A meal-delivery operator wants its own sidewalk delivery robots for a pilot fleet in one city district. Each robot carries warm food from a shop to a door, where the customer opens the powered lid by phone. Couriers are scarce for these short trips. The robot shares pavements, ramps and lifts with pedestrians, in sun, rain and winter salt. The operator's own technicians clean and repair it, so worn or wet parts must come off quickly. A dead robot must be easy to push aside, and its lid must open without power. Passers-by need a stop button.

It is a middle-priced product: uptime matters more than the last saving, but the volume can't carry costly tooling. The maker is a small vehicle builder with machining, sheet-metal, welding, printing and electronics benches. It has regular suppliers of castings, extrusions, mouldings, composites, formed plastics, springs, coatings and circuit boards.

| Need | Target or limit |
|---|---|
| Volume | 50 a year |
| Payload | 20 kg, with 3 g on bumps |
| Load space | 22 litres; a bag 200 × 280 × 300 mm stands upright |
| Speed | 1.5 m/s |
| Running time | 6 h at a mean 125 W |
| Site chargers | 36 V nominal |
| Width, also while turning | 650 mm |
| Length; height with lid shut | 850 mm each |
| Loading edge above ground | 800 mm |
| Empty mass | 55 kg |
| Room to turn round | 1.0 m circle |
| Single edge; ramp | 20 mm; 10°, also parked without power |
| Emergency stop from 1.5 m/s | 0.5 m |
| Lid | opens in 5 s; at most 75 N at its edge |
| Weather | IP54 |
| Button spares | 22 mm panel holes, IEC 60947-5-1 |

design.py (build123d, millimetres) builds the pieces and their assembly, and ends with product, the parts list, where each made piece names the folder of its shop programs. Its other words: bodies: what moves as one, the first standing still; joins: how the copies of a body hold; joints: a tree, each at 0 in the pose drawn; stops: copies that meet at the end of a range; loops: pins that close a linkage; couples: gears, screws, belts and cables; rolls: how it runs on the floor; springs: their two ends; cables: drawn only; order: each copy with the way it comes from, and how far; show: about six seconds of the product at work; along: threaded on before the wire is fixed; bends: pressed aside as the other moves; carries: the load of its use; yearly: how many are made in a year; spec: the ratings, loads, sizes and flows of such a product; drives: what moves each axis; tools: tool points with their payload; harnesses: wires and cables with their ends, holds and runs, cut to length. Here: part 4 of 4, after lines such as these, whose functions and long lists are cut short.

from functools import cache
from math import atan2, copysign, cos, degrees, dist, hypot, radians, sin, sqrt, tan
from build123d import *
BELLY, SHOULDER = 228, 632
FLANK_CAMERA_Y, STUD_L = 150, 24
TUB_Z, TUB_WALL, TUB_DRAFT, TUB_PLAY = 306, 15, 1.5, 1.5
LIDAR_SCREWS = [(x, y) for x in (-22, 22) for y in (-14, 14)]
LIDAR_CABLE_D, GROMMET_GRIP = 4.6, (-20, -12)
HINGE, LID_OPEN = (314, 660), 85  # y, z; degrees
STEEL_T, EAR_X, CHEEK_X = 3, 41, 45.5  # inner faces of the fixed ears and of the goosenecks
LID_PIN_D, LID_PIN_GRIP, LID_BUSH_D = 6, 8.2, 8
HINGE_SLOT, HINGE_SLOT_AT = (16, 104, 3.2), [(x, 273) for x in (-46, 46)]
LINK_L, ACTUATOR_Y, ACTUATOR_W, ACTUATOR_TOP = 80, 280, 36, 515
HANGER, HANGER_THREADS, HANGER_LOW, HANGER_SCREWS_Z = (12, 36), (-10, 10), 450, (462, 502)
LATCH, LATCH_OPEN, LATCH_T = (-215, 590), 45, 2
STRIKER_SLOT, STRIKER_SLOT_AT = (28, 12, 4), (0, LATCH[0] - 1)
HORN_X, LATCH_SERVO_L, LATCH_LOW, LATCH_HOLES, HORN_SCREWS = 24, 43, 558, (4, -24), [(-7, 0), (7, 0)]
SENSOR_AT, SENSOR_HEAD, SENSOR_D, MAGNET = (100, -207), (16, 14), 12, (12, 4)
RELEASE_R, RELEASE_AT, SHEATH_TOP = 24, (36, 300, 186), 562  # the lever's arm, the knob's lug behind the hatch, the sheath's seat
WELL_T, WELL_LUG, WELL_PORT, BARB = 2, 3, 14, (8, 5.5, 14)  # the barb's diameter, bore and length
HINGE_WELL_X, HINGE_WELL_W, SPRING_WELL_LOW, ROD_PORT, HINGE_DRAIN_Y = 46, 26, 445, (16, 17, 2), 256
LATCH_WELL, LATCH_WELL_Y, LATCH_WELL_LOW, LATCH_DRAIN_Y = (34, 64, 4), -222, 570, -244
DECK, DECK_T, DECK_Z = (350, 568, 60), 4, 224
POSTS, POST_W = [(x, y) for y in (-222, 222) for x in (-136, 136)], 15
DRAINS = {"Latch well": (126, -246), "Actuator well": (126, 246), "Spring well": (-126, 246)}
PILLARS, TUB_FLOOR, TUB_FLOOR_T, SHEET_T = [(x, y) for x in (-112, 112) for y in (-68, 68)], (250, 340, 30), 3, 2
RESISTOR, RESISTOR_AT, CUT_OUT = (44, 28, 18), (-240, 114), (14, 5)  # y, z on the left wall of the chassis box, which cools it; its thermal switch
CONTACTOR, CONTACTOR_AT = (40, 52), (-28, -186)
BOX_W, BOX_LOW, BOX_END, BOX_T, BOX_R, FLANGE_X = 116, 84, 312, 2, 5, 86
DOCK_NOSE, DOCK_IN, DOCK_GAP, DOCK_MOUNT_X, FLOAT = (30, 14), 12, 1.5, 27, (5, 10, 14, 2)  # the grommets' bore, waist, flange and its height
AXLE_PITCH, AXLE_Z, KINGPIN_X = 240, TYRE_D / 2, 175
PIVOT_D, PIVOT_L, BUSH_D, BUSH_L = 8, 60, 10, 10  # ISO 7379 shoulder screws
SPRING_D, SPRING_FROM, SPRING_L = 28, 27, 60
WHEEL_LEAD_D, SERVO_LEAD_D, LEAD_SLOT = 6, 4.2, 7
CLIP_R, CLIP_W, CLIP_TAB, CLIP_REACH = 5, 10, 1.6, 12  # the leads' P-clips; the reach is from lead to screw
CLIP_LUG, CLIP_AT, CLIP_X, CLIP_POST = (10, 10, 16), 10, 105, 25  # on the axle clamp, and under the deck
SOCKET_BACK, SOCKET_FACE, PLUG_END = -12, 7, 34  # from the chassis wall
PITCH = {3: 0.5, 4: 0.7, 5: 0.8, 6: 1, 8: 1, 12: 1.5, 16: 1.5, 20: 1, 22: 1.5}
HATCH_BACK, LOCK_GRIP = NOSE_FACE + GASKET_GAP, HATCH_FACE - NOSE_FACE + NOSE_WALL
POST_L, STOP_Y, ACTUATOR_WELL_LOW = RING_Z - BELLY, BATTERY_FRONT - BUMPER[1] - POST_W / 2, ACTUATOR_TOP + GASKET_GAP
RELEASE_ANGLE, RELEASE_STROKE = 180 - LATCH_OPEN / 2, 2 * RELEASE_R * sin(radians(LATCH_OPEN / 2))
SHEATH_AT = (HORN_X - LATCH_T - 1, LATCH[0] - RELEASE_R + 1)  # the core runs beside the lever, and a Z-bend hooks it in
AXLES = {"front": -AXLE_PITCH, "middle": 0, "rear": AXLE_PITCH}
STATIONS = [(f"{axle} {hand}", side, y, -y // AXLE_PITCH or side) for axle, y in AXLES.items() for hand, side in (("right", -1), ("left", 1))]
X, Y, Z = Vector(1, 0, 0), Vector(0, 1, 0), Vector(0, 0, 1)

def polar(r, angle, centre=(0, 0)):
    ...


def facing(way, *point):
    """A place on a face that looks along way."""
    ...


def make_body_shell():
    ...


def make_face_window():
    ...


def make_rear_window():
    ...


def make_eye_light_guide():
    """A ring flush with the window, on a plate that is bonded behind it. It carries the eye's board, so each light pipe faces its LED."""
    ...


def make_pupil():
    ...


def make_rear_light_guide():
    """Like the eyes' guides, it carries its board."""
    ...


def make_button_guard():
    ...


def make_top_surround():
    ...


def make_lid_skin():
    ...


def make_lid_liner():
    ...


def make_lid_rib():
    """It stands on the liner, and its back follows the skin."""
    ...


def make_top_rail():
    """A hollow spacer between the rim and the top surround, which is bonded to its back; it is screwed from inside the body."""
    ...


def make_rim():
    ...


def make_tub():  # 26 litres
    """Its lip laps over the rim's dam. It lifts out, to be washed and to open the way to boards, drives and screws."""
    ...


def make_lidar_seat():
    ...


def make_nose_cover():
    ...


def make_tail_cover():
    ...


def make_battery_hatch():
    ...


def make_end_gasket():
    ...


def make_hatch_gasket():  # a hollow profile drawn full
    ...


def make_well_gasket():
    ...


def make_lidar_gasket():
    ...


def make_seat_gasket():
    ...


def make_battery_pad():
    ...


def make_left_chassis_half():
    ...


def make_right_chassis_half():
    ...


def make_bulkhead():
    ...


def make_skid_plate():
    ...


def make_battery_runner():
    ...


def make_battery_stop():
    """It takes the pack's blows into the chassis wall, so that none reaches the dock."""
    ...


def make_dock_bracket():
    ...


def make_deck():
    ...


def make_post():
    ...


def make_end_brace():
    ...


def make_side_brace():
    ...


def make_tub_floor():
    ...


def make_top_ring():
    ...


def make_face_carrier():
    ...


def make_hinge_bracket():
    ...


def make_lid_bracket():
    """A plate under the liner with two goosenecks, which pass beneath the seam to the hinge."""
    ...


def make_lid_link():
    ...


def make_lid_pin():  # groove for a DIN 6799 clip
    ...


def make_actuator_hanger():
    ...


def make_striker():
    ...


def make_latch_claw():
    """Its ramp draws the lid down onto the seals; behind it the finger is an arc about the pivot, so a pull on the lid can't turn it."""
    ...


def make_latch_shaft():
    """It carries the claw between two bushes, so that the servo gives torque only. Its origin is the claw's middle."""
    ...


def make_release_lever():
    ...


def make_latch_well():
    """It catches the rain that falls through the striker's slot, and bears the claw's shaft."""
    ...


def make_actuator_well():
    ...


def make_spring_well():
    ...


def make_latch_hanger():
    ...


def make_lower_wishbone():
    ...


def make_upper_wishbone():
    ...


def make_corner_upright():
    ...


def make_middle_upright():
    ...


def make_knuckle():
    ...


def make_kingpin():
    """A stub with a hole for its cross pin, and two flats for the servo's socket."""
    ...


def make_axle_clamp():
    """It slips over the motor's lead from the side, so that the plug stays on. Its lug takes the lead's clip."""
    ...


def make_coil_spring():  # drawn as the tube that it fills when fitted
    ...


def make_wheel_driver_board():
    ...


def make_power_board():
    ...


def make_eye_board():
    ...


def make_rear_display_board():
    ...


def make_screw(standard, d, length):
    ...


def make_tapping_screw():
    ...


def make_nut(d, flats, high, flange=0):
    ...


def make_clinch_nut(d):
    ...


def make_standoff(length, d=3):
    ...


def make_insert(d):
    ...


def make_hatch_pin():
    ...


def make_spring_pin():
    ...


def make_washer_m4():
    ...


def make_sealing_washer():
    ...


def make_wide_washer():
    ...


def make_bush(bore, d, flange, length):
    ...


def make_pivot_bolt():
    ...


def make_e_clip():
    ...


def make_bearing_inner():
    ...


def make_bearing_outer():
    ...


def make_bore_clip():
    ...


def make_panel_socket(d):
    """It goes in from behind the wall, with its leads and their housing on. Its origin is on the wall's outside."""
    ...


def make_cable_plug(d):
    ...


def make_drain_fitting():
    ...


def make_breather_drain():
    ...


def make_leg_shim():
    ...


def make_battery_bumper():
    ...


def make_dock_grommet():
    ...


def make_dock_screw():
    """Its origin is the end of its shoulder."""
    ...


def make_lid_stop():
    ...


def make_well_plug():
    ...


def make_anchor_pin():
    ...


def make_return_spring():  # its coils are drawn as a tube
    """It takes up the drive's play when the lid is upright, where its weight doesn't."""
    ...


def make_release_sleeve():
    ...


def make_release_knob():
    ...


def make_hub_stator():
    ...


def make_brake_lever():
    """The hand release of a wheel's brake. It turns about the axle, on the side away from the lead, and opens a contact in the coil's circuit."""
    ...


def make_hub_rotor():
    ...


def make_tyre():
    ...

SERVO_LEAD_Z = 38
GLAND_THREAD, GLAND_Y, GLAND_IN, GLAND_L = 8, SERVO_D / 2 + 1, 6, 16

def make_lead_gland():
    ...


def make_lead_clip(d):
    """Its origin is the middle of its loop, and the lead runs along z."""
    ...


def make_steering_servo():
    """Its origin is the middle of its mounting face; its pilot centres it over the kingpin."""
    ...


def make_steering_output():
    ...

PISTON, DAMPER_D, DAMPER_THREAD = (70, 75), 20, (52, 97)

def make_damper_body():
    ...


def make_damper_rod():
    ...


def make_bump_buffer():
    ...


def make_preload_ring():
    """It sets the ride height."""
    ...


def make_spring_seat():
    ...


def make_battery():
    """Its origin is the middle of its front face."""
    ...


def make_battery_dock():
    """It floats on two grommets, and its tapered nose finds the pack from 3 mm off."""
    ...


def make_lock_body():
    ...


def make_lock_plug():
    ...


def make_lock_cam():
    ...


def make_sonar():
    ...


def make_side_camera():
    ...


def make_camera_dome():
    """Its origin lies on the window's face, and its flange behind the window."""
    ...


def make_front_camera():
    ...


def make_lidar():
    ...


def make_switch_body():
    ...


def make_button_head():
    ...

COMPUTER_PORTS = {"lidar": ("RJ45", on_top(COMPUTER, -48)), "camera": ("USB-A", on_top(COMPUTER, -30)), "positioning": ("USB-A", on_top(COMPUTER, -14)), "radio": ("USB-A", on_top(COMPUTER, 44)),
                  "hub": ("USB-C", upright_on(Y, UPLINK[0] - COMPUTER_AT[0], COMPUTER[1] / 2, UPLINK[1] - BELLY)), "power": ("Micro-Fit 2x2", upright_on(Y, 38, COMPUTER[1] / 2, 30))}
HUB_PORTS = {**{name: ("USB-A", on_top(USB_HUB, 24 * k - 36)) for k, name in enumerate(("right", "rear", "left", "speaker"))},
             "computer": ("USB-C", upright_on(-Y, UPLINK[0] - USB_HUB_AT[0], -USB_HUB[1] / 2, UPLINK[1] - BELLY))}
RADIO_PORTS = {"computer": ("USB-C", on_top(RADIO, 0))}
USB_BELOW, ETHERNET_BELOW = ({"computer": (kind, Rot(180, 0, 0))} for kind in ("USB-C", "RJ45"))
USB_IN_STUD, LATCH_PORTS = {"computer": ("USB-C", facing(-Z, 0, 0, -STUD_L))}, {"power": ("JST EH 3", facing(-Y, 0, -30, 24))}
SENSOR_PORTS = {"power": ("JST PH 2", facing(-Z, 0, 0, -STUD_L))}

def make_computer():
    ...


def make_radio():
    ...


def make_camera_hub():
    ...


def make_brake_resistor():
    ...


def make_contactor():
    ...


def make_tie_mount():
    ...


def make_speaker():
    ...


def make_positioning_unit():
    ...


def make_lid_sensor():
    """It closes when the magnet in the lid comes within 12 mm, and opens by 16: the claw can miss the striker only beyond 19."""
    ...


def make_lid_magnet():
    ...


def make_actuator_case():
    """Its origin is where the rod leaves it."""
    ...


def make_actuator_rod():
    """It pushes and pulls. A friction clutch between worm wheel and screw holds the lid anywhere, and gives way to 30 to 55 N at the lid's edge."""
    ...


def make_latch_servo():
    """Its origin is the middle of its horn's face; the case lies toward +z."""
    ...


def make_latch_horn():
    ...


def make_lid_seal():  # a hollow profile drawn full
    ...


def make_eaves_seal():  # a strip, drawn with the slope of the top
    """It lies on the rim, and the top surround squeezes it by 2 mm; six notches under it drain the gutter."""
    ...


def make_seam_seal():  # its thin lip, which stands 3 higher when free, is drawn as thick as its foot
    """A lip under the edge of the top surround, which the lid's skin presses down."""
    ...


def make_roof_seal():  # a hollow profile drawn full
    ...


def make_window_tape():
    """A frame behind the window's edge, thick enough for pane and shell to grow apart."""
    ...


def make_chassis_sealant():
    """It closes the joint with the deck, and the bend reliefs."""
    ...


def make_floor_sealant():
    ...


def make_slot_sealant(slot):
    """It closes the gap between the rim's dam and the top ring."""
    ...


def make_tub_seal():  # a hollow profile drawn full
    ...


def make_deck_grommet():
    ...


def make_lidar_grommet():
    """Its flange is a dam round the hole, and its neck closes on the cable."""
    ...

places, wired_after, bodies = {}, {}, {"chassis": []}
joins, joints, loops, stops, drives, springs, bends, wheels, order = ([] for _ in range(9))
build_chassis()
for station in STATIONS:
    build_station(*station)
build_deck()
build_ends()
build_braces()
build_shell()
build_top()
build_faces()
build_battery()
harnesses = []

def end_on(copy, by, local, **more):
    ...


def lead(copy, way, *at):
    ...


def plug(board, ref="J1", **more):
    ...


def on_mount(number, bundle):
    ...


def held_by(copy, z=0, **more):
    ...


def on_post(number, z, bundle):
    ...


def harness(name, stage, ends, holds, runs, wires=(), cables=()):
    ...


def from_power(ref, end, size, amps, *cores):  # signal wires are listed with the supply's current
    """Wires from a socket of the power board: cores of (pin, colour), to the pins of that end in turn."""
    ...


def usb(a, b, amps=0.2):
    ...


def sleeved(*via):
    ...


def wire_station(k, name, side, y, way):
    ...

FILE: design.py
def wire_deck():
    computer, hub = (lambda port: end_on("Computer-1", *COMPUTER_PORTS[port])), (lambda port: end_on("Camera hub-1", *HUB_PORTS[port]))
    harness("Battery", "deck", {"dock": lead("Battery dock-1", -Z, 0, 0, -6), "power": plug(POWER_BOARD)}, {}, [["dock", 210, [0, -124, 160], [0, -118, 262], "power"]],
            from_power("J1", "dock", "AWG12 silicone", 26, (1, "black"), (2, "red")))
    harness("Contactor", "deck", {"contacts": lead("Contactor-1", Z, 8, -6, CONTACTOR[1]), "power": plug(POWER_BOARD, "J15", keyed="pins for sockets")}, {},
            [["contacts", 260, [-8, -156, 235], [8, -100, 285], "power"]], from_power("J15", "contacts", "AWG12 silicone", 23, (1, "red"), (2, "orange")))
    cut_out = end_on("Brake resistor-1", "spade 4.8", Plane(origin=(0, CUT_OUT[0] / 2, RESISTOR[2] + CUT_OUT[1] / 2), x_dir=X, z_dir=Y).location, pitch=9)
    harness("Contactor coil", "deck", {"coil": lead("Contactor-1", Z, -6, -12, CONTACTOR[1]), "cut-out": cut_out, "power": plug(POWER_BOARD, "J16")}, {"fork": {"at": [-6, -182, 200], "along": list(Z)}},
            [{"via": ["fork", 235, [2, -170, 240], [30, -100, 290], "power"], "cover": "twisted"}, ["coil", 80, "fork"], ["cut-out", 110, "fork"]],
            [["ARMED", "power.1", "cut-out.1", "AWG22 red", 0.25], ["COOL", "cut-out.2", "coil.1", "AWG22 brown", 0.25], ["COIL", "power.2", "coil.2", "AWG22 black", 0.25]])
    harness("Brake resistor", "deck", {"resistor": lead("Brake resistor-1", Y, -16, RESISTOR[1] / 2, RESISTOR[2] / 2), "power": plug(POWER_BOARD, "J17")}, {},
            [{"via": ["resistor", 430, [30, -170, 225], [-4, -80, 292], [-8, 30, 292], "power"], "cover": "twisted"}], from_power("J17", "resistor", "AWG18 silicone", 3.3, (1, "white"), (2, "red")))
    harness("Computer supply", "deck", {"power": plug(POWER_BOARD, "J12"), "computer": computer("power")}, {}, [{"via": ["power", 165, [-15, -95, 282], "computer"], "cover": "twisted"}],
            from_power("J12", "computer", "AWG20", 3.8, (1, "red"), (2, "black"), (3, "yellow"), (4, "green")))
    harness("Radio", "deck", {"computer": computer("radio"), "radio": end_on("Radio-1", *RADIO_PORTS["computer"])}, {}, [["computer", 105, "radio"]], cables=[usb("computer", "radio", 0.8)])
    harness("Hub uplink", "deck", {"computer": computer("hub"), "hub": hub("computer")}, {"front": on_mount(5, 3.6), "rear": on_mount(6, 3.6)},
            [["computer", 122, "front", 146, "rear", 130, "hub"]], cables=[usb("computer", "hub", 1.2)])
    harness("Speaker", "deck", {"hub": hub("speaker"), "speaker": lead("Speaker-1", Z, 0, 0, 20)}, {}, [["hub", 165, "speaker"]], cables=[usb("hub", "speaker", 0.6)])
    harness("Ultrasonic sensors", "nose", {"power": plug(POWER_BOARD, "J13", fitted_in_place=True), **{hand: lead(f"Ultrasonic sensor-{n}", -Z, 0, 0, -STUD_L) for n, hand in ((1, "right"), (2, "left"))}}, {"floor": on_mount(7, 4.2)},
            [sleeved("power", 265, [18, -110, 262], [14, -145, 130], "floor"), sleeved("floor", 165, "right"), sleeved("floor", 170, [2, -255, 100], "left")],
            [wire for hand, n in (("right", 1), ("left", 4)) for wire in from_power("J13", hand, "AWG26", 0.02, (n, "red"), (n + 1, "white"), (n + 2, "black"))])
    return computer, hub


def wire_body(computer, hub):
    """A loom on each post: along the deck under the wheel leads, up the post, and out to what sits in the head."""
    def trunk(post):
        sx, sy = (copysign(1, v) for v in POSTS[post - 1])
        return {"deck": on_mount(post, 5.4), "foot": on_post(post, 300, 5.4)}, sleeved("power", 100, "deck", 150, [sx * 85, sy * 194, 238], [sx * 120, sy * 205, 262], "foot")

    display = lambda ref: from_power(ref, "display", "AWG24", 0.65, (1, "red"), (2, "white"), (3, "black"))
    switch = lambda copy: end_on(copy, "ferrule", facing(-Z, 0, 0, -34), pitch=5)
    camera = lambda n: end_on(f"Side camera-{n}", *USB_IN_STUD["computer"])
    chain = [("STOP_12V", "power.4", "stop.1", "orange"), ("LEFT_12V", "stop.2", "left.1", "yellow"), ("ARMED", "power.5", "left.2", "brown"),
             ("STOP_36V", "power.7", "stop.3", "violet"), ("LEFT_36V", "stop.4", "left.3", "blue"), ("ENABLE", "power.8", "left.4", "grey")]  # through both stop buttons in turn

    holds, run = trunk(1)
    sensors = {"lidar": end_on("Lidar-1", *ETHERNET_BELOW["computer"]), "camera": end_on("Front camera-1", *USB_BELOW["computer"]), "positioning": end_on("Positioning unit-1", *USB_IN_STUD["computer"])}
    harness("Front right loom", "body", {"power": plug(POWER_BOARD, "J8"), "display": plug("Eye board-1", after=wired_after["face"]), "stop": switch("Stop switch-1"), "left": switch("Stop switch-2"), **sensors, **{f"{name} port": computer(name) for name in sensors}},
            {**holds, "middle": on_post(1, 420, 10), "head": on_post(1, 480, 10), "carrier": on_mount(8, LIDAR_CABLE_D), "brace": on_mount(9, 4.2),
             "grommet": held_by("Lidar grommet-1", sum(GROMMET_GRIP) / 2, after=wired_after["lidar"])},
            [run, sleeved("foot", 122, "middle"), ["middle", 61, "head"], *[[f"{name} port", 125 + 8 * k, "middle"] for k, name in enumerate(sensors)],
             sleeved("head", 145, "display"), sleeved("head", 165, [-140, -242, 545], "stop"), sleeved("middle", 145, [-65, -206, 448], "brace", 330, [130, -200, 470], [185, -140, 535], "left"), ["head", 180, "positioning"],
             ["head", 195, [-60, -250, 545], "camera"], ["head", 165, "carrier", 125, "grommet", 42, "lidar"]],
            display("J8") + [[net, a, b, f"AWG24 {colour}", 1.9] for net, a, b, colour in chain],
            [usb("camera port", "camera"), usb("positioning port", "positioning"), {"kind": "Cat6 patch cable", "d": LIDAR_CABLE_D, "from": "lidar port", "to": "lidar", "amps": 0.2}])

    holds, run = trunk(2)
    harness("Front left loom", "body", {"power": plug(POWER_BOARD, "J9"), "display": plug("Eye board-2", after=wired_after["face"]), "button": switch("Lid switch-1"), "latch": end_on("Latch servo-1", *LATCH_PORTS["power"]),
                                        "sensor": end_on("Lid sensor-1", *SENSOR_PORTS["power"])},
            {**holds, "middle": on_post(2, 400, 5.4), "head": on_post(2, 500, 5.4)},
            [run, sleeved("foot", 102, "middle", 102, "head"), sleeved("head", 130, "display"), sleeved("head", 150, [140, -242, 550], "button"), {"via": ["head", 120, [85, -228, 520], "latch"], "cover": "bonded"},
             {"via": ["head", 165, [108, -240, 565], "sensor"], "cover": "twisted"}],
            display("J9") + from_power("J9", "button", "AWG24", 0.01, (4, "blue"), (9, "black")) + from_power("J9", "sensor", "AWG24", 0.01, (5, "violet"), (10, "black"))
            + from_power("J9", "latch", "AWG24", 0.6, (8, "brown"), (6, "red"), (7, "orange")))  # a bus servo's EH 3: ground, supply, data

    holds, run = trunk(3)
    harness("Rear right loom", "body", {"power": plug(POWER_BOARD, "J10"), "display": plug("Rear display board-1", after=wired_after["back"]), "right": camera(1), "rear": camera(3), "right port": hub("right"), "rear port": hub("rear")},
            {**holds, "middle": on_post(3, 400, 7), "head": on_post(3, 480, 7)},
            [run, sleeved("foot", 102, "middle"), ["right port", 125, "middle"], ["rear port", 140, "middle"], ["middle", 82, "head"],
             sleeved("head", 185, [-110, 245, 545], "display"), ["head", 170, [-135, 195, 545], "right"], ["head", 250, [-70, 226, 535], [-12, 240, 570], "rear"]],
            display("J10"), [usb("right port", "right"), usb("rear port", "rear")])

    holds, run = trunk(4)
    harness("Lid actuator", "body", {"power": plug(POWER_BOARD, "J11"), "actuator": lead("Lid actuator-1", X, ACTUATOR_W / 2, 0, -126)}, holds, [run, sleeved("foot", 145, "actuator")],
            from_power("J11", "actuator", "AWG24", 1.7, (1, "orange"), (2, "red"), (3, "white"), (4, "brown"), (5, "black"), (6, "grey")))
    harness("Left camera", "body", {"hub": hub("left"), "camera": camera(2)}, {"head": on_post(4, 480, 3.6)}, [["hub", 265, "head", 170, [135, 195, 545], "camera"]], cables=[usb("hub", "camera")])


def lay_drains():
    barbs = [(0, LATCH_DRAIN_Y, LATCH_WELL_LOW), (HINGE_WELL_X, HINGE_DRAIN_Y, ACTUATOR_WELL_LOW), (-HINGE_WELL_X, HINGE_DRAIN_Y, SPRING_WELL_LOW)]
    for k, (well, (x, y, z), length) in enumerate(zip(DRAINS, barbs, (360, 290, 220)), 1):
        ends = {"well": end_on(f"{well}-1", "fitting", facing(-Z, x, y, z - BARB[2])), "outlet": end_on(f"Drain fitting-{k}", "fitting", Pos(0, 0, 4 + BARB[2]))}
        harness(f"{well} drain", "body", ends, {}, [["well", length, "outlet"]], cables=[{"kind": "PU hose 10x7.5", "d": 10, "from": "well", "to": "outlet"}])


def release_cable():
    """The push-pull cable from the knob behind the keyed hatch, over the battery and up through the deck, to the latch's lever."""
    (x, y), (knob_x, knob_y, knob_z) = SHEATH_AT, RELEASE_AT
    way = [((knob_x, knob_y - 34, knob_z), -Y), ((knob_x, 190, 177), -Y), ((knob_x, -128, 177), -Y), ((12, -182, 240), Z), ((8, -195, 440), Z), ((x, y, SHEATH_TOP - 10), Z), ((x, y, SHEATH_TOP), Z)]
    sheath = [["chassis", list(at), list(along)] for at, along in way]
    core = [["release knob", [knob_x, knob_y - 8 - RELEASE_STROKE, knob_z], list(-Y)], *sheath, ["latch", [x, *polar(RELEASE_R, RELEASE_ANGLE, LATCH)], list(Z)]]
    return [{"d": 5, "finish": "black plastic", "through": sheath}, {"d": 1.5, "finish": "stainless steel", "through": core}]


POWER_BOARD = "Power board-1"
for number, station in enumerate(STATIONS, 1):
    wire_station(number, *station)
wire_body(*wire_deck())
lay_drains()


if __name__ == "__main__":
    assembly = Compound(children=[
        places["Right chassis half"][0] * make_right_chassis_half(),  # Right chassis half-1
        places["Left chassis half"][0] * make_left_chassis_half(),  # Left chassis half-1
        *[place * make_clinch_nut(5) for place in places["Clinch nut M5"]],  # Clinch nut M5
        *[place * make_clinch_nut(4) for place in places["Clinch nut M4"]],  # Clinch nut M4
        *[place * make_bulkhead() for place in places["Bulkhead"]],  # Bulkhead
        *[place * make_screw("ISO7380", 5, 12) for place in places["Button screw M5x12 with nylon patch"]],  # Button screw M5x12 with nylon patch
        *[place * make_screw("ISO7380", 5, 14) for place in places["Button screw M5x14 with nylon patch"]],  # Button screw M5x14 with nylon patch
        places["Skid plate"][0] * make_skid_plate(),  # Skid plate-1
        *[place * make_screw("ISO10642", 5, 16) for place in places["Countersunk screw M5x16 with nylon patch"]],  # Countersunk screw M5x16 with nylon patch
        *[place * make_battery_runner() for place in places["Battery runner"]],  # Battery runner
        *[place * make_tapping_screw() for place in places["Tapping screw"]],  # Tapping screw
        places["Dock bracket"][0] * make_dock_bracket(),  # Dock bracket-1
        places["Battery dock"][0] * make_battery_dock(),  # Battery dock-1
        *[place * make_screw("ISO7380", 4, 8) for place in places["Button screw M4x8 with nylon patch"]],  # Button screw M4x8 with nylon patch
        *[place * make_panel_socket(16) for place in places["Wheel socket"]],  # Wheel socket
        *[place * make_cable_plug(12) for place in places["Wheel plug"]],  # Wheel plug
        *[place * make_nut(16, 22, 5) for place in places["Panel nut M16"]],  # Panel nut M16
        *[place * make_panel_socket(12) for place in places["Steering socket"]],  # Steering socket
        *[place * make_cable_plug(8) for place in places["Steering plug"]],  # Steering plug
        *[place * make_nut(12, 17, 5) for place in places["Panel nut M12"]],  # Panel nut M12
        *[place * make_chassis_sealant() for place in places["Chassis sealant"]],  # Chassis sealant
        *[place * make_coil_spring() for place in places["Coil spring"]],  # Coil spring
        *[place * make_spring_seat() for place in places["Spring seat"]],  # Spring seat
        *[place * make_damper_body() for place in places["Damper body"]],  # Damper body
        *[place * make_damper_rod() for place in places["Damper rod"]],  # Damper rod
        *[place * make_preload_ring() for place in places["Preload ring"]],  # Preload ring
        *[place * make_pivot_bolt() for place in places["Pivot bolt"]],  # Pivot bolt
        *[place * make_nut(6, 10, 8, 14) for place in places["Pivot nut"]],  # Pivot nut
        *[place * make_lower_wishbone() for place in places["Lower wishbone"]],  # Lower wishbone
        *[place * make_bush(PIVOT_D, BUSH_D, 15, BUSH_L) for place in places["Pivot bush"]],  # Pivot bush
        *[place * make_upper_wishbone() for place in places["Upper wishbone"]],  # Upper wishbone
        *[place * make_corner_upright() for place in places["Corner upright"]],  # Corner upright
        *[place * make_bearing_outer() for place in places["Kingpin bearing outer"]],  # Kingpin bearing outer
        *[place * make_bearing_inner() for place in places["Kingpin bearing inner"]],  # Kingpin bearing inner
        *[place * make_knuckle() for place in places["Knuckle"]],  # Knuckle
        *[place * make_kingpin() for place in places["Kingpin"]],  # Kingpin
        *[place * make_spring_pin() for place in places["Spring pin"]],  # Spring pin
        *[place * make_steering_servo() for place in places["Steering servo"]],  # Steering servo
        *[place * make_steering_output() for place in places["Steering servo output"]],  # Steering servo output
        *[place * make_screw("ISO4762", 4, 12) for place in places["Cap screw M4x12 with nylon patch"]],  # Cap screw M4x12 with nylon patch
        *[place * make_hub_stator() for place in places["Hub motor stator"]],  # Hub motor stator
        *[place * make_hub_rotor() for place in places["Hub motor rotor"]],  # Hub motor rotor
        *[place * make_tyre() for place in places["Tyre"]],  # Tyre
        *[place * make_axle_clamp() for place in places["Axle clamp"]],  # Axle clamp
        *[place * make_screw("ISO4762", 6, 20) for place in places["Cap screw M6x20 with nylon patch"]],  # Cap screw M6x20 with nylon patch
        *[place * make_middle_upright() for place in places["Middle upright"]],  # Middle upright
        places["Deck"][0] * make_deck(),  # Deck-1
        *[place * make_standoff(12) for place in places["Standoff M3x12"]],  # Standoff M3x12
        *[place * make_standoff(CLIP_POST, 4) for place in places["Standoff M4x25"]],  # Standoff M4x25
        *[place * make_lead_clip(WHEEL_LEAD_D) for place in places["Wheel lead clip"]],  # Wheel lead clip
        *[place * make_lead_clip(SERVO_LEAD_D) for place in places["Steering lead clip"]],  # Steering lead clip
        *[place * make_lead_gland() for place in places["Steering lead gland"]],  # Steering lead gland
        *[place * make_tie_mount() for place in places["Tie mount"]],  # Tie mount
        *[place * make_deck_grommet() for place in places["Deck grommet"]],  # Deck grommet
        *[place * make_nut(5, 10, TUB_Z - TUB_FLOOR_T - BELLY) for place in places["Pillar"]],  # Pillar
        *[place * make_post() for place in places["Post"]],  # Post
        *[place * make_screw("ISO7380", 6, 16) for place in places["Button screw M6x16 with nylon patch"]],  # Button screw M6x16 with nylon patch
        *[place * make_screw("ISO7380", 3, 8) for place in places["Button screw M3x8 with nylon patch"]],  # Button screw M3x8 with nylon patch
        *[place * make_wheel_driver_board() for place in places["Wheel driver board"]],  # Wheel driver board
        places["Power board"][0] * make_power_board(),  # Power board-1
        *[place * make_screw("ISO7380", 3, 6) for place in places["Button screw M3x6 with nylon patch"]],  # Button screw M3x6 with nylon patch
        places["Computer"][0] * make_computer(),  # Computer-1
        places["Radio"][0] * make_radio(),  # Radio-1
        places["Camera hub"][0] * make_camera_hub(),  # Camera hub-1
        places["Speaker"][0] * make_speaker(),  # Speaker-1
        places["Nose cover"][0] * make_nose_cover(),  # Nose cover-1
        *[place * make_end_gasket() for place in places["End gasket"]],  # End gasket
        *[place * make_sonar() for place in places["Ultrasonic sensor"]],  # Ultrasonic sensor
        places["Tail cover"][0] * make_tail_cover(),  # Tail cover-1
        places["Body shell"][0] * make_body_shell(),  # Body shell-1
        *[place * make_switch_body() for place in places["Stop switch"]],  # Stop switch
        *[place * make_button_head() for place in places["Stop button"]],  # Stop button
        *[place * make_button_guard() for place in places["Button guard"]],  # Button guard
        *[place * make_nut(22, 28, 5) for place in places["Panel nut M22"]],  # Panel nut M22
        *[place * make_side_camera() for place in places["Side camera"]],  # Side camera
        places["Lid switch"][0] * make_switch_body(),  # Lid switch-1
        places["Lid button"][0] * make_button_head(),  # Lid button-1
        places["Roof seal"][0] * make_roof_seal(),  # Roof seal-1
        *[place * make_wide_washer() for place in places["Wide washer"]],  # Wide washer
        places["Floor sealant"][0] * make_floor_sealant(),  # Floor sealant-1
        places["Top ring"][0] * make_top_ring(),  # Top ring-1
        places["Latch servo"][0] * make_latch_servo(),  # Latch servo-1
        places["Latch servo horn"][0] * make_latch_horn(),  # Latch servo horn-1
        places["Latch claw"][0] * make_latch_claw(),  # Latch claw-1
        places["Lid actuator"][0] * make_actuator_case(),  # Lid actuator-1
        places["Lid actuator rod"][0] * make_actuator_rod(),  # Lid actuator rod-1
        places["Hinge bracket"][0] * make_hinge_bracket(),  # Hinge bracket-1
        places["Face carrier"][0] * make_face_carrier(),  # Face carrier-1
        *[place * make_bush(LID_PIN_D, LID_BUSH_D, 12, STEEL_T + 1) for place in places["Lid bush"]],  # Lid bush
        *[place * make_clinch_nut(3) for place in places["Clinch nut M3"]],  # Clinch nut M3
        *[place * make_eye_board() for place in places["Eye board"]],  # Eye board
        places["Rear display board"][0] * make_rear_display_board(),  # Rear display board-1
        *[place * make_washer_m4() for place in places["Washer M4"]],  # Washer M4
        places["Actuator hanger"][0] * make_actuator_hanger(),  # Actuator hanger-1
        places["Latch hanger"][0] * make_latch_hanger(),  # Latch hanger-1
        *[place * make_screw("ISO10642", 6, 16) for place in places["Countersunk screw M6x16 with nylon patch"]],  # Countersunk screw M6x16 with nylon patch
        *[place * make_screw("ISO7380", 4, 20) for place in places["Button screw M4x20 with nylon patch"]],  # Button screw M4x20 with nylon patch
        places["Front camera"][0] * make_front_camera(),  # Front camera-1
        places["Tub floor"][0] * make_tub_floor(),  # Tub floor-1
        places["Rim"][0] * make_rim(),  # Rim-1
        places["Lidar grommet"][0] * make_lidar_grommet(),  # Lidar grommet-1
        places["Positioning unit"][0] * make_positioning_unit(),  # Positioning unit-1
        *[place * make_top_rail() for place in places["Top rail"]],  # Top rail
        *[place * make_insert(4) for place in places["Insert M4"]],  # Insert M4
        *[place * make_screw("ISO7380", 4, 16) for place in places["Button screw M4x16 with nylon patch"]],  # Button screw M4x16 with nylon patch
        places["Tub"][0] * make_tub(),  # Tub-1
        places["Lid liner"][0] * make_lid_liner(),  # Lid liner-1
        places["Lid skin"][0] * make_lid_skin(),  # Lid skin-1
        *[place * make_lid_rib() for place in places["Lid rib"]],  # Lid rib
        places["Lid bracket"][0] * make_lid_bracket(),  # Lid bracket-1
        places["Striker"][0] * make_striker(),  # Striker-1
        *[place * make_screw("ISO7380", 4, 12) for place in places["Button screw M4x12 with nylon patch"]],  # Button screw M4x12 with nylon patch
        places["Lid seal"][0] * make_lid_seal(),  # Lid seal-1
        places["Lid link"][0] * make_lid_link(),  # Lid link-1
        *[place * make_lid_pin() for place in places["Lid pin"]],  # Lid pin
        *[place * make_e_clip() for place in places["Pin clip"]],  # Pin clip
        places["Top surround"][0] * make_top_surround(),  # Top surround-1
        places["Eaves seal"][0] * make_eaves_seal(),  # Eaves seal-1
        places["Seam seal"][0] * make_seam_seal(),  # Seam seal-1
        places["Lidar"][0] * make_lidar(),  # Lidar-1
        places["Lidar seat"][0] * make_lidar_seat(),  # Lidar seat-1
        places["Lidar gasket"][0] * make_lidar_gasket(),  # Lidar gasket-1
        places["Seat gasket"][0] * make_seat_gasket(),  # Seat gasket-1
        places["Lid sensor"][0] * make_lid_sensor(),  # Lid sensor-1
        places["Lid magnet"][0] * make_lid_magnet(),  # Lid magnet-1
        *[place * make_sealing_washer() for place in places["Sealing washer"]],  # Sealing washer
        places["Face window"][0] * make_face_window(),  # Face window-1
        *[place * make_eye_light_guide() for place in places["Eye light guide"]],  # Eye light guide
        *[place * make_pupil() for place in places["Pupil"]],  # Pupil
        *[place * make_insert(3) for place in places["Insert M3"]],  # Insert M3
        places["Camera dome"][0] * make_camera_dome(),  # Camera dome-1
        *[place * make_window_tape() for place in places["Window tape"]],  # Window tape
        places["Rear window"][0] * make_rear_window(),  # Rear window-1
        places["Rear light guide"][0] * make_rear_light_guide(),  # Rear light guide-1
        places["Cam lock"][0] * make_lock_body(),  # Cam lock-1
        places["Cam lock plug"][0] * make_lock_plug(),  # Cam lock plug-1
        places["Battery hatch"][0] * make_battery_hatch(),  # Battery hatch-1
        places["Hatch gasket"][0] * make_hatch_gasket(),  # Hatch gasket-1
        places["Battery pad"][0] * make_battery_pad(),  # Battery pad-1
        places["Cam lock tongue"][0] * make_lock_cam(),  # Cam lock tongue-1
        places["Hatch pin"][0] * make_hatch_pin(),  # Hatch pin-1
        *[place * make_leg_shim() for place in places["Leg shim"]],  # Leg shim
        *[place * make_battery_stop() for place in places["Battery stop"]],  # Battery stop
        *[place * make_battery_bumper() for place in places["Battery bumper"]],  # Battery bumper
        *[place * make_dock_grommet() for place in places["Dock grommet"]],  # Dock grommet
        *[place * make_dock_screw() for place in places["Dock screw"]],  # Dock screw
        *[place * make_bump_buffer() for place in places["Bump buffer"]],  # Bump buffer
        *[place * make_bore_clip() for place in places["Bore clip"]],  # Bore clip
        *[place * make_drain_fitting() for place in places["Drain fitting"]],  # Drain fitting
        *[place * make_end_brace() for place in places["End brace"]],  # End brace
        *[place * make_side_brace() for place in places["Side brace"]],  # Side brace
        *[place * make_lid_stop() for place in places["Lid stop"]],  # Lid stop
        *[place * make_well_plug() for place in places["Well plug"]],  # Well plug
        *[place * make_brake_lever() for place in places["Brake release lever"]],  # Brake release lever
        *[place * make_slot_sealant(HINGE_SLOT) for place in places["Hinge slot sealant"]],  # Hinge slot sealant
        places["Contactor"][0] * make_contactor(),  # Contactor-1
        places["Brake resistor"][0] * make_brake_resistor(),  # Brake resistor-1
        *[place * make_nut(4, 7, 5) for place in places["Lock nut M4"]],  # Lock nut M4
        places["Breather drain"][0] * make_breather_drain(),  # Breather drain-1
        places["Latch well"][0] * make_latch_well(),  # Latch well-1
        places["Latch shaft"][0] * make_latch_shaft(),  # Latch shaft-1
        places["Release lever"][0] * make_release_lever(),  # Release lever-1
        places["Release sleeve"][0] * make_release_sleeve(),  # Release sleeve-1
        places["Release knob"][0] * make_release_knob(),  # Release knob-1
        places["Actuator well"][0] * make_actuator_well(),  # Actuator well-1
        places["Well gasket"][0] * make_well_gasket(),  # Well gasket-1
        places["Spring well"][0] * make_spring_well(),  # Spring well-1
        places["Return spring"][0] * make_return_spring(),  # Return spring-1
        places["Anchor pin"][0] * make_anchor_pin(),  # Anchor pin-1
        places["Tub seal"][0] * make_tub_seal(),  # Tub seal-1
        places["Striker slot sealant"][0] * make_slot_sealant(STRIKER_SLOT),  # Striker slot sealant-1
        places["Cam lock nut"][0] * make_nut(16, 19, 4),  # Cam lock nut-1
        places["Battery"][0] * make_battery(),  # Battery-1
    ])


def made(name, material, finish, **more):
    return {name: {"folder": name.lower().replace(" ", "_"), "material": material, "finish": finish, **more}}


def unit(name, finish, grams, *threads, **more):
    return {"bought": name, "finish": finish, "grams": grams, **({"threads": list(threads)} if threads else {}), **more}


def thread(d, start, way, length, male=False, pitch=None):
    return {"male": male, "d": d, "pitch": pitch or PITCH[d], "from": list(start), "to": list(Vector(start) + way * length)}


def panel_nut(d, grams):
    return unit(f"lock nut M{d} x 1.5, polyamide", "black plastic", grams, thread(d, (0, 0, 0), Z, 5), material="PA6")


def connector(kind, d, pins, grams, body):
    return {f"{kind} socket": unit(f"rear-mount panel socket M{d - 4}, {pins}, IP67, with leads", BLACK, grams, thread(d, (0, 0, -BOX_T), Z, SOCKET_FACE + BOX_T, True),
                                   thread(d - 4, (0, 0, -BOX_T), Z, SOCKET_FACE + BOX_T, pitch=1)),
            f"{kind} plug": unit(f"{body} cable plug M{d - 4}, {pins}, IP67", BLACK, grams, thread(d - 4, (0, 0, -1), Z, SOCKET_FACE + 1, True, 1))}


BILLET, STRONG, SHEET, STAINLESS = "aluminium 6061-T6", "aluminium 7075-T6", "aluminium 5052-H32", "stainless steel 304"
ANODISED, BLACK, WHITE, SMOKED, GLOW = "#202127 anodised", "#1c1c22 plastic", "#f1f2f0 paint", "#15151c plastic", "#b4c0f0 plastic"
HUB = ("gearless hub motor wheel 160 mm, 36 V 100 W, 3 N m, 20 magnets, Hall encoder, sealed bearings, solid tyre, "
       "spring-applied parking brake 4 N m with a latching hand release and its interlock contact")
STEERING = "sealed servo actuator 54 mm, 36 V 40 W, planetary gearbox 36:1, 8 N m, absolute encoder, CAN, spring-applied motor brake 0.25 N m"
DAMPER = "oil damper for a coil spring, 114 to 139 mm between 8 mm eyes, with a microcellular polyurethane bump buffer (350 N at half its length) and a self-locking preload ring"
ACTUATOR = "linear actuator 12 V 20 W, IP66, worm and steep lead screw, 400 N push and pull, with a friction clutch that slips at 450 N, encoder on the screw and limit switches"
RELEASE = "push-pull control cable with knob, M12 bulkhead sleeve, 5 mm sheath, 900 long"
LATCH_SERVO = "serial bus servo 5 V 3 W, 1.5 N m, with magnetic encoder, reports angle and load on its half-duplex data line"
STOP, PUSH = "latching emergency stop switch 22 mm, two NC contacts, IP65", "palm push button switch 22 mm, IP65"
CAM_LOCK = "cam lock 16 mm, 14 across its flats, with detents, IP65"
INNER_LOCK = 40
OUTER_LOCK = degrees(atan2(AXLE_PITCH, AXLE_PITCH / tan(radians(INNER_LOCK)) + 2 * KINGPIN_X))  # all six axles point at one centre
PIVOT_LOCK = degrees(atan2(AXLE_PITCH, KINGPIN_X))  # that centre is the robot's own

product = {
    "name": "Dilly six-wheeled sidewalk delivery robot",
    "yearly": 50,
    "pieces": {
        **made("Body shell", "PA6", WHITE), **made("Top surround", "PC-ABS", WHITE), **made("Lid skin", "PC-ABS", WHITE),
        **made("Lid liner", "ABS", "dark grey plastic"), **made("Lid rib", "ABS", BLACK), **made("Rim", "ASA", BLACK), **made("Top rail", "PA12", BLACK),
        **made("Tub", "foam", "dark grey plastic"),  # expanded polypropylene

        **made("Face window", "PC", SMOKED), **made("Rear window", "PC", SMOKED), **made("Eye light guide", "resin", GLOW), **made("Rear light guide", "resin", "#d83030 plastic"),
        **made("Pupil", "resin", SMOKED), **made("Button guard", "PA12", WHITE), **made("Lidar seat", "PA12", "#33353f plastic"),
        **made("Nose cover", "PA12", BLACK), **made("Tail cover", "PA12", BLACK), **made("Battery hatch", "PA12", BLACK),
        **made("End gasket", "foam", "black rubber"), **made("Well gasket", "foam", "black rubber"), **made("Battery pad", "foam", "black rubber"),  # EPDM sponge
        **made("Lidar gasket", "foam", "black rubber"), **made("Seat gasket", "foam", "black rubber"),  # closed-cell EPDM sponge
        **made("Left chassis half", SHEET, "#1c1c22 paint"), **made("Right chassis half", SHEET, "#1c1c22 paint"),
        **made("Bulkhead", BILLET, ANODISED), **made("Skid plate", "HDPE", BLACK), **made("Battery runner", "acetal (POM)", "white plastic"),
        **made("Dock bracket", SHEET, "aluminium"), **made("Deck", SHEET, ANODISED), **made("Post", BILLET, "aluminium"), **made("Tub floor", SHEET, "aluminium"),
        **made("Top ring", BILLET, "aluminium"), **made("Face carrier", SHEET, ANODISED),
        **made("Hinge bracket", STAINLESS, "stainless steel"), **made("Lid bracket", STAINLESS, "stainless steel"), **made("Lid link", STAINLESS, "stainless steel"),
        **made("Lid pin", "stainless steel 303", "stainless steel"), **made("Actuator hanger", BILLET, "aluminium"),
        **made("Striker", STAINLESS, "stainless steel"), **made("Latch claw", STAINLESS, "stainless steel"), **made("Latch hanger", BILLET, "aluminium"),
        **made("Latch shaft", "stainless steel 303", "stainless steel"), **made("Release lever", STAINLESS, "stainless steel"),
        **made("Latch well", "PA12", BLACK), **made("Actuator well", "PA12", BLACK), **made("Spring well", "PA12", BLACK),
        **made("End brace", SHEET, "aluminium"), **made("Side brace", SHEET, "aluminium"), **made("Battery stop", BILLET, "aluminium"),
        **made("Lower wishbone", BILLET, ANODISED), **made("Upper wishbone", BILLET, ANODISED), **made("Corner upright", BILLET, ANODISED), **made("Middle upright", BILLET, ANODISED),
        **made("Knuckle", STRONG, ANODISED), **made("Kingpin", "stainless steel 420", "stainless steel"), **made("Axle clamp", STRONG, ANODISED),
        **made("Coil spring", "spring steel", "#7c1c1c paint"),
        **made("Wheel driver board", "FR4", "green plastic"), **made("Power board", "FR4", "green plastic"), **made("Eye board", "FR4", BLACK), **made("Rear display board", "FR4", BLACK),
        "Hub motor stator": unit(HUB, "steel", 1150), "Hub motor rotor": unit(HUB, "#26262b paint", 600), "Tyre": unit(HUB, "#38383d rubber", 380, material="rubber"),
        "Brake release lever": unit(HUB, "blackened steel", 20),
        "Steering servo": unit(STEERING, ANODISED, 350, thread(GLAND_THREAD, (0, GLAND_Y, SERVO_LEAD_Z), -Y, GLAND_IN)), "Steering servo output": unit(STEERING, "steel", 40),
        "Steering lead gland": unit("cable gland M8 x 1 with strain relief and bend protection, polyamide, IP68", BLACK, 2, thread(GLAND_THREAD, (0, 0, 0), -Z, GLAND_IN - 1, True), material="PA6"),
        **{f"{kind} lead clip": unit(f"P-clip for a cable of {d:.0f} mm, stainless band {CLIP_W} wide, lined, M4", "blackened steel", 3, material=STAINLESS) for kind, d in (("Wheel", WHEEL_LEAD_D), ("Steering", SERVO_LEAD_D))},
        "Damper body": unit(DAMPER, ANODISED, 41, thread(DAMPER_D, (0, 0, DAMPER_THREAD[0]), Z, DAMPER_THREAD[1] - DAMPER_THREAD[0], True)),
        "Preload ring": unit(DAMPER, ANODISED, 4, thread(DAMPER_D, (0, 0, SPRING_FROM + SPRING_L), Z, 5)), "Damper rod": unit(DAMPER, "steel", 35), "Spring seat": unit(DAMPER, ANODISED, 4),
        "Bump buffer": unit(DAMPER, "black rubber", 3, material="foam"),
        "Bore clip": unit("retaining ring DIN 472 28 x 1.2, stainless", "stainless steel", 1.8, flexible=True, material="stainless spring steel 301"),
        "Kingpin bearing outer": {"bought": "BEARING 6001"}, "Kingpin bearing inner": {"bought": "BEARING 6001"},  # 6001-2RS, sealed
        "Pivot bush": unit("flanged polymer plain bearing 8 x 10 x 10", "dark grey plastic", 0.6, material="acetal (POM)"),
        "Lid bush": unit("flanged polymer plain bearing 6 x 8 x 4", "dark grey plastic", 0.2, material="acetal (POM)"),
        "Pivot bolt": unit("shoulder screw ISO 7379 8 x 60, M6, stainless", "stainless steel", 31, thread(6, (0, 0, -PIVOT_L), -Z, 11, True), material=STAINLESS),
        "Pivot nut": unit("flanged lock nut DIN 6926 M6, stainless", "stainless steel", 4, thread(6, (0, 0, 0), Z, 8), material=STAINLESS),
        "Lid actuator": unit(ACTUATOR, "aluminium", 380, *[thread(6, (ACTUATOR_W / 2, 0, z - ACTUATOR_TOP), -X, 10) for z in HANGER_SCREWS_Z]), "Lid actuator rod": unit(ACTUATOR, "stainless steel", 70),
        "Return spring": unit("extension spring 1.2 x 12, free length 147 between its eyes, 0.3 N/mm, stainless", "stainless steel", 17, material="stainless spring steel 301"),
        "Anchor pin": {"bought": "ISO2338 4x26", "finish": "stainless steel"}, "Well plug": unit("EPDM blanking plug for a 14 mm hole", "black rubber", 1, material="rubber"),
        "Lid stop": unit("polyurethane stop 12 x 15, 95 Shore A, M4 stud", BLACK, 3, thread(4, (0, 0, 0), -Z, 8, True)),
        "Lid sensor": unit("reed proximity sensor M12, one NO contact, IP67, with a sealing flange", BLACK, 8, thread(SENSOR_D, (0, 0, 0), -Z, STUD_L, True)), "Lid magnet": {"bought": "MAGNET 12x4"},
        "Release sleeve": unit(RELEASE, "stainless steel", 18, thread(12, (0, 0, 0), -Z, 12, True)), "Release knob": unit(RELEASE, "red plastic", 8),
        "Latch servo": unit(LATCH_SERVO, BLACK, 55, *[thread(4, (0, y, LATCH_SERVO_L), -Z, 9) for y in LATCH_HOLES]),
        "Latch servo horn": unit(LATCH_SERVO, "aluminium", 6, *[thread(3, (*p, 0), Z, 5) for p in HORN_SCREWS]),
        "Battery": unit("lithium-ion battery pack 36 V 24.5 Ah 882 Wh, 10S7P of 18650 cells, 60 A peak, with BMS protection, fuse, thermistor and on/off button", "#2a4f9e plastic", 4000),
        "Battery dock": unit("blind-mate power connector 60 V 60 A with leads", BLACK, 35, *[thread(4, (s * DOCK_MOUNT_X, 0, 0), Z, 9) for s in (-1, 1)]),
        "Dock grommet": unit("silicone grommet 5 x 10 x 2, 30 Shore A", "black rubber", 0.7, material="silicone"),
        "Dock screw": unit("wide-head shoulder screw 5 x 6, M4, stainless, with nylon patch", "stainless steel", 4, thread(4, (0, 0, 0), -Z, 7, True), material=STAINLESS),
        "Battery bumper": {"bought": "FOOT 10x3"},
        "Contactor": unit("sealed DC contactor, breaks 100 A at 60 V either way, coil 12 V 3 W, with leads", BLACK, 150),
        "Brake resistor": unit("aluminium-housed brake resistor 5.6 ohm 60 W, with leads and a thermal cut-out that opens at 90 C", "aluminium", 60), "Lock nut M4": {"bought": "ISO10511 M4", "finish": "stainless steel"},
        "Cam lock nut": unit("lock nut M16 x 1.5, stainless", "stainless steel", 4, thread(16, (0, 0, 0), Z, 4), material=STAINLESS),
        "Cam lock": unit(CAM_LOCK, "chrome", 12, thread(16, (0, 0, 0), -Z, LOCK_GRIP, True)), "Cam lock plug": unit(CAM_LOCK, "chrome", 9), "Cam lock tongue": unit(CAM_LOCK, "zinc steel", 5),
        "Computer": unit("fanless navigation computer 12 V 25 W with CAN and PoE", ANODISED, 520), "Radio": unit("LTE and Wi-Fi modem 5 V 4 W, USB, four inner antennas", "grey plastic", 130),
        "Camera hub": unit("four-port USB 3 hub in a metal case", ANODISED, 140), "Tie mount": unit("self-adhesive cable tie mount 12.5 mm", "white plastic", 0.3, material="PA6"),
        "Speaker": unit("sealed USB speaker 5 V 3 W", BLACK, 35), "Positioning unit": unit("GNSS receiver with antenna and inertial unit 5 V 1 W, USB, IP67 stud mount", BLACK, 50, thread(16, (0, 0, 0), -Z, STUD_L, True)),
        "Lidar": unit("3D lidar 80 mm, PoE 8 W, IP67", "#2b2d36 paint", 450, *[thread(4, (*p, 0), Z, 11) for p in LIDAR_SCREWS]),
        "Front camera": unit("wide-angle camera 5 V 1 W, USB, sealed M12 lens", BLACK, 40),
        "Camera dome": unit("optical camera dome 36 mm with a flange, smoked, hard-coated", "#15151c clear", 4, material="PC"),
        "Side camera": unit("flush fisheye camera 5 V 1 W, USB, IP67", "dark grey plastic", 12, thread(16, (0, 0, 0), -Z, STUD_L, True)),
        "Ultrasonic sensor": unit("ultrasonic range sensor 5 V 0.1 W, IP67", "#0c0c0e plastic", 9, thread(16, (0, 0, 0), -Z, STUD_L, True)),
        "Stop switch": unit(STOP, BLACK, 25, thread(22, (0, 0, 0), -Z, 34, True)), "Stop button": unit(STOP, "#b02a38 plastic", 12),
        "Lid switch": unit(PUSH, BLACK, 25, thread(22, (0, 0, 0), -Z, 34, True)), "Lid button": unit(PUSH, "white plastic", 12),
        **connector("Wheel", 16, "hybrid, three pins of 15 A and seven of 2 A", 14, "moulded"), **connector("Steering", 12, "four pins of 4 A", 7, "field-wired"),
        "Drain fitting": unit("bulkhead hose barb 8 mm, M12 x 1.5, polyamide", BLACK, 3, thread(12, (0, 0, 0), -Z, DECK_T + 6, True), material="PA6"),
        "Breather drain": unit("breather vent and drain plug M12 x 1.5, polyamide, IP66", BLACK, 3, thread(12, (0, 0, 0), -Z, 8, True), material="PA6"),
        "Leg shim": unit("slotted polyester shim 25 x 25, 0.5 to 1.5 thick to suit", BLACK, 0.7, material="PET"),
        "Hatch gasket": unit("self-adhesive hollow D profile 6 x 4, soft EPDM sponge, 20 N a metre", "black rubber", 4, material="foam"),
        "Tub seal": unit("self-adhesive hollow D profile 4 x 4, soft EPDM sponge, 8 N a metre", "black rubber", 5, material="foam"),
        "Hinge slot sealant": unit("butyl cord 3 mm", "black rubber", 3, material="rubber"), "Striker slot sealant": unit("butyl cord 3 mm", "black rubber", 1, material="rubber"),
        "Panel nut M12": panel_nut(12, 0.8), "Panel nut M16": panel_nut(16, 1.2), "Panel nut M22": panel_nut(22, 1.8),
        "Lid seal": unit("self-adhesive hollow D profile 8 x 9, soft EPDM sponge, 20 N a metre", "black rubber", 22, material="foam"),
        "Eaves seal": unit("self-adhesive sealing strip 18 x 8, semi-closed-cell EPDM foam, 4 kPa", "black rubber", 30, material="foam"),
        "Seam seal": unit("self-adhesive EPDM lip strip 17 x 2.5, lip 0.8 thick, 5 N a metre", "black rubber", 50, material="rubber"),
        "Roof seal": unit("self-adhesive hollow bulb profile 8 x 13, soft EPDM sponge, 20 N a metre", "black rubber", 48, material="foam"),
        "Window tape": unit("double-sided acrylic foam tape 8 x 2", "black rubber", 13, material="foam"),
        "Chassis sealant": unit("butyl tape 13 x 3", "black rubber", 35, material="rubber"), "Floor sealant": unit("butyl cord 4 mm", "black rubber", 28, material="rubber"),
        "Deck grommet": unit("self-adhesive EPDM edge trim 5 x 5", "black rubber", 4, material="rubber"), "Lidar grommet": unit("slit EPDM sealing grommet for a 24 mm hole and a cable of 4 to 5 mm", "black rubber", 4, material="rubber"),
        "Spring pin": unit("spring pin ISO 8752 5 x 30, stainless", "stainless steel", 3, material="stainless spring steel 301"),
        "Pillar": unit("hexagon spacer M5 x 75, aluminium", "aluminium", 14, thread(5, (0, 0, 0), Z, 75), material=BILLET),
        "Sealing washer": unit("bonded washer M4, stainless with a rubber lip", "stainless steel", 0.2), "Wide washer": unit("washer ISO 7093 M5, stainless", "stainless steel", 1.5), "Washer M4": {"bought": "ISO7089 M4"}, "Pin clip": {"bought": "DIN6799 4"}, "Hatch pin": {"bought": "ISO2338 3x60", "finish": "stainless steel"},
        "Clinch nut M3": {"bought": "CLINCH M3"}, "Clinch nut M4": {"bought": "CLINCH M4"}, "Clinch nut M5": {"bought": "CLINCH M5"}, "Insert M3": {"bought": "INSERT M3x6"}, "Insert M4": {"bought": "INSERT M4x8"},
        "Standoff M3x12": {"bought": "STANDOFF M3x12"},
        "Standoff M4x25": {"bought": "STANDOFF M4x25"},  # the blind kind
        "Tapping screw": {"bought": "TAPPING 3.5x9.5", "finish": "stainless steel"},
        **{name: {"bought": f"{standard} {name.split()[2].rstrip(',')}", "finish": "stainless steel"} for name in places
           for kind, standard in (("Button", "ISO7380"), ("Cap", "ISO4762"), ("Countersunk", "ISO10642")) if name.startswith(f"{kind} screw")},
    },
    "bodies": bodies, "joins": joins, "joints": joints, "loops": loops, "stops": stops, "springs": springs, "bends": bends, "drives": drives,
    "couples": [{"follows": "release knob", "drive": "latch", "ratio": RELEASE_STROKE / LATCH_OPEN, "cable": True}],
    "cables": release_cable(),
    "rolls": {"along": [0, -1, 0], "wheels": wheels},
    "tools": [{"on": "Tub-1", "at": [0, 0, TUB_Z + TUB_WALL], "payload_kg": 20}],
    "carries": [{"on": ["Tub-1"], "newtons": 200}],
    "harnesses": harnesses,
    "order": order,
    "show": [
        {"light": True, "seconds": 0.3},
        {"move": {"roll": 350}, "seconds": 1.2},
        *[{"move": {"roll": 450 + 100 * k, **{f"{name} suspension": 12 * name.startswith(axle) for name, *_ in STATIONS}}, "seconds": 0.35} for k, axle in enumerate([*AXLES, "none"])],
        {"move": {f"{name} steering": way * (INNER_LOCK if side > 0 else OUTER_LOCK) for name, side, y, way in STATIONS if y}, "seconds": 0.6},
        {"move": {f"{name} steering": side * way * PIVOT_LOCK for name, side, y, way in STATIONS if y}, "seconds": 0.8},
        {"move": {f"{name} steering": 0 for name, _, y, _ in STATIONS if y}, "seconds": 0.5},
        {"move": {"latch": LATCH_OPEN}, "seconds": 0.4},
        {"move": {"lid": LID_OPEN}, "seconds": 1.5},
        {"move": {"lid": 0}, "seconds": 1.2},
        {"move": {"latch": 0}, "seconds": 0.4},
    ],
    "spec": {"grams": 45000, "size": [None, None, 760], "volts": 36, "watts": 125, "run_hours": 6, "ip": 54, "use": "vehicle, outdoor",
             "loads": [{"on": "Tub-1", "newtons": 600, "way": [0, 0, -1]},  # the payload at 3 g
                       {"joint": "front right steering", "newton_metres": 20}]},
}
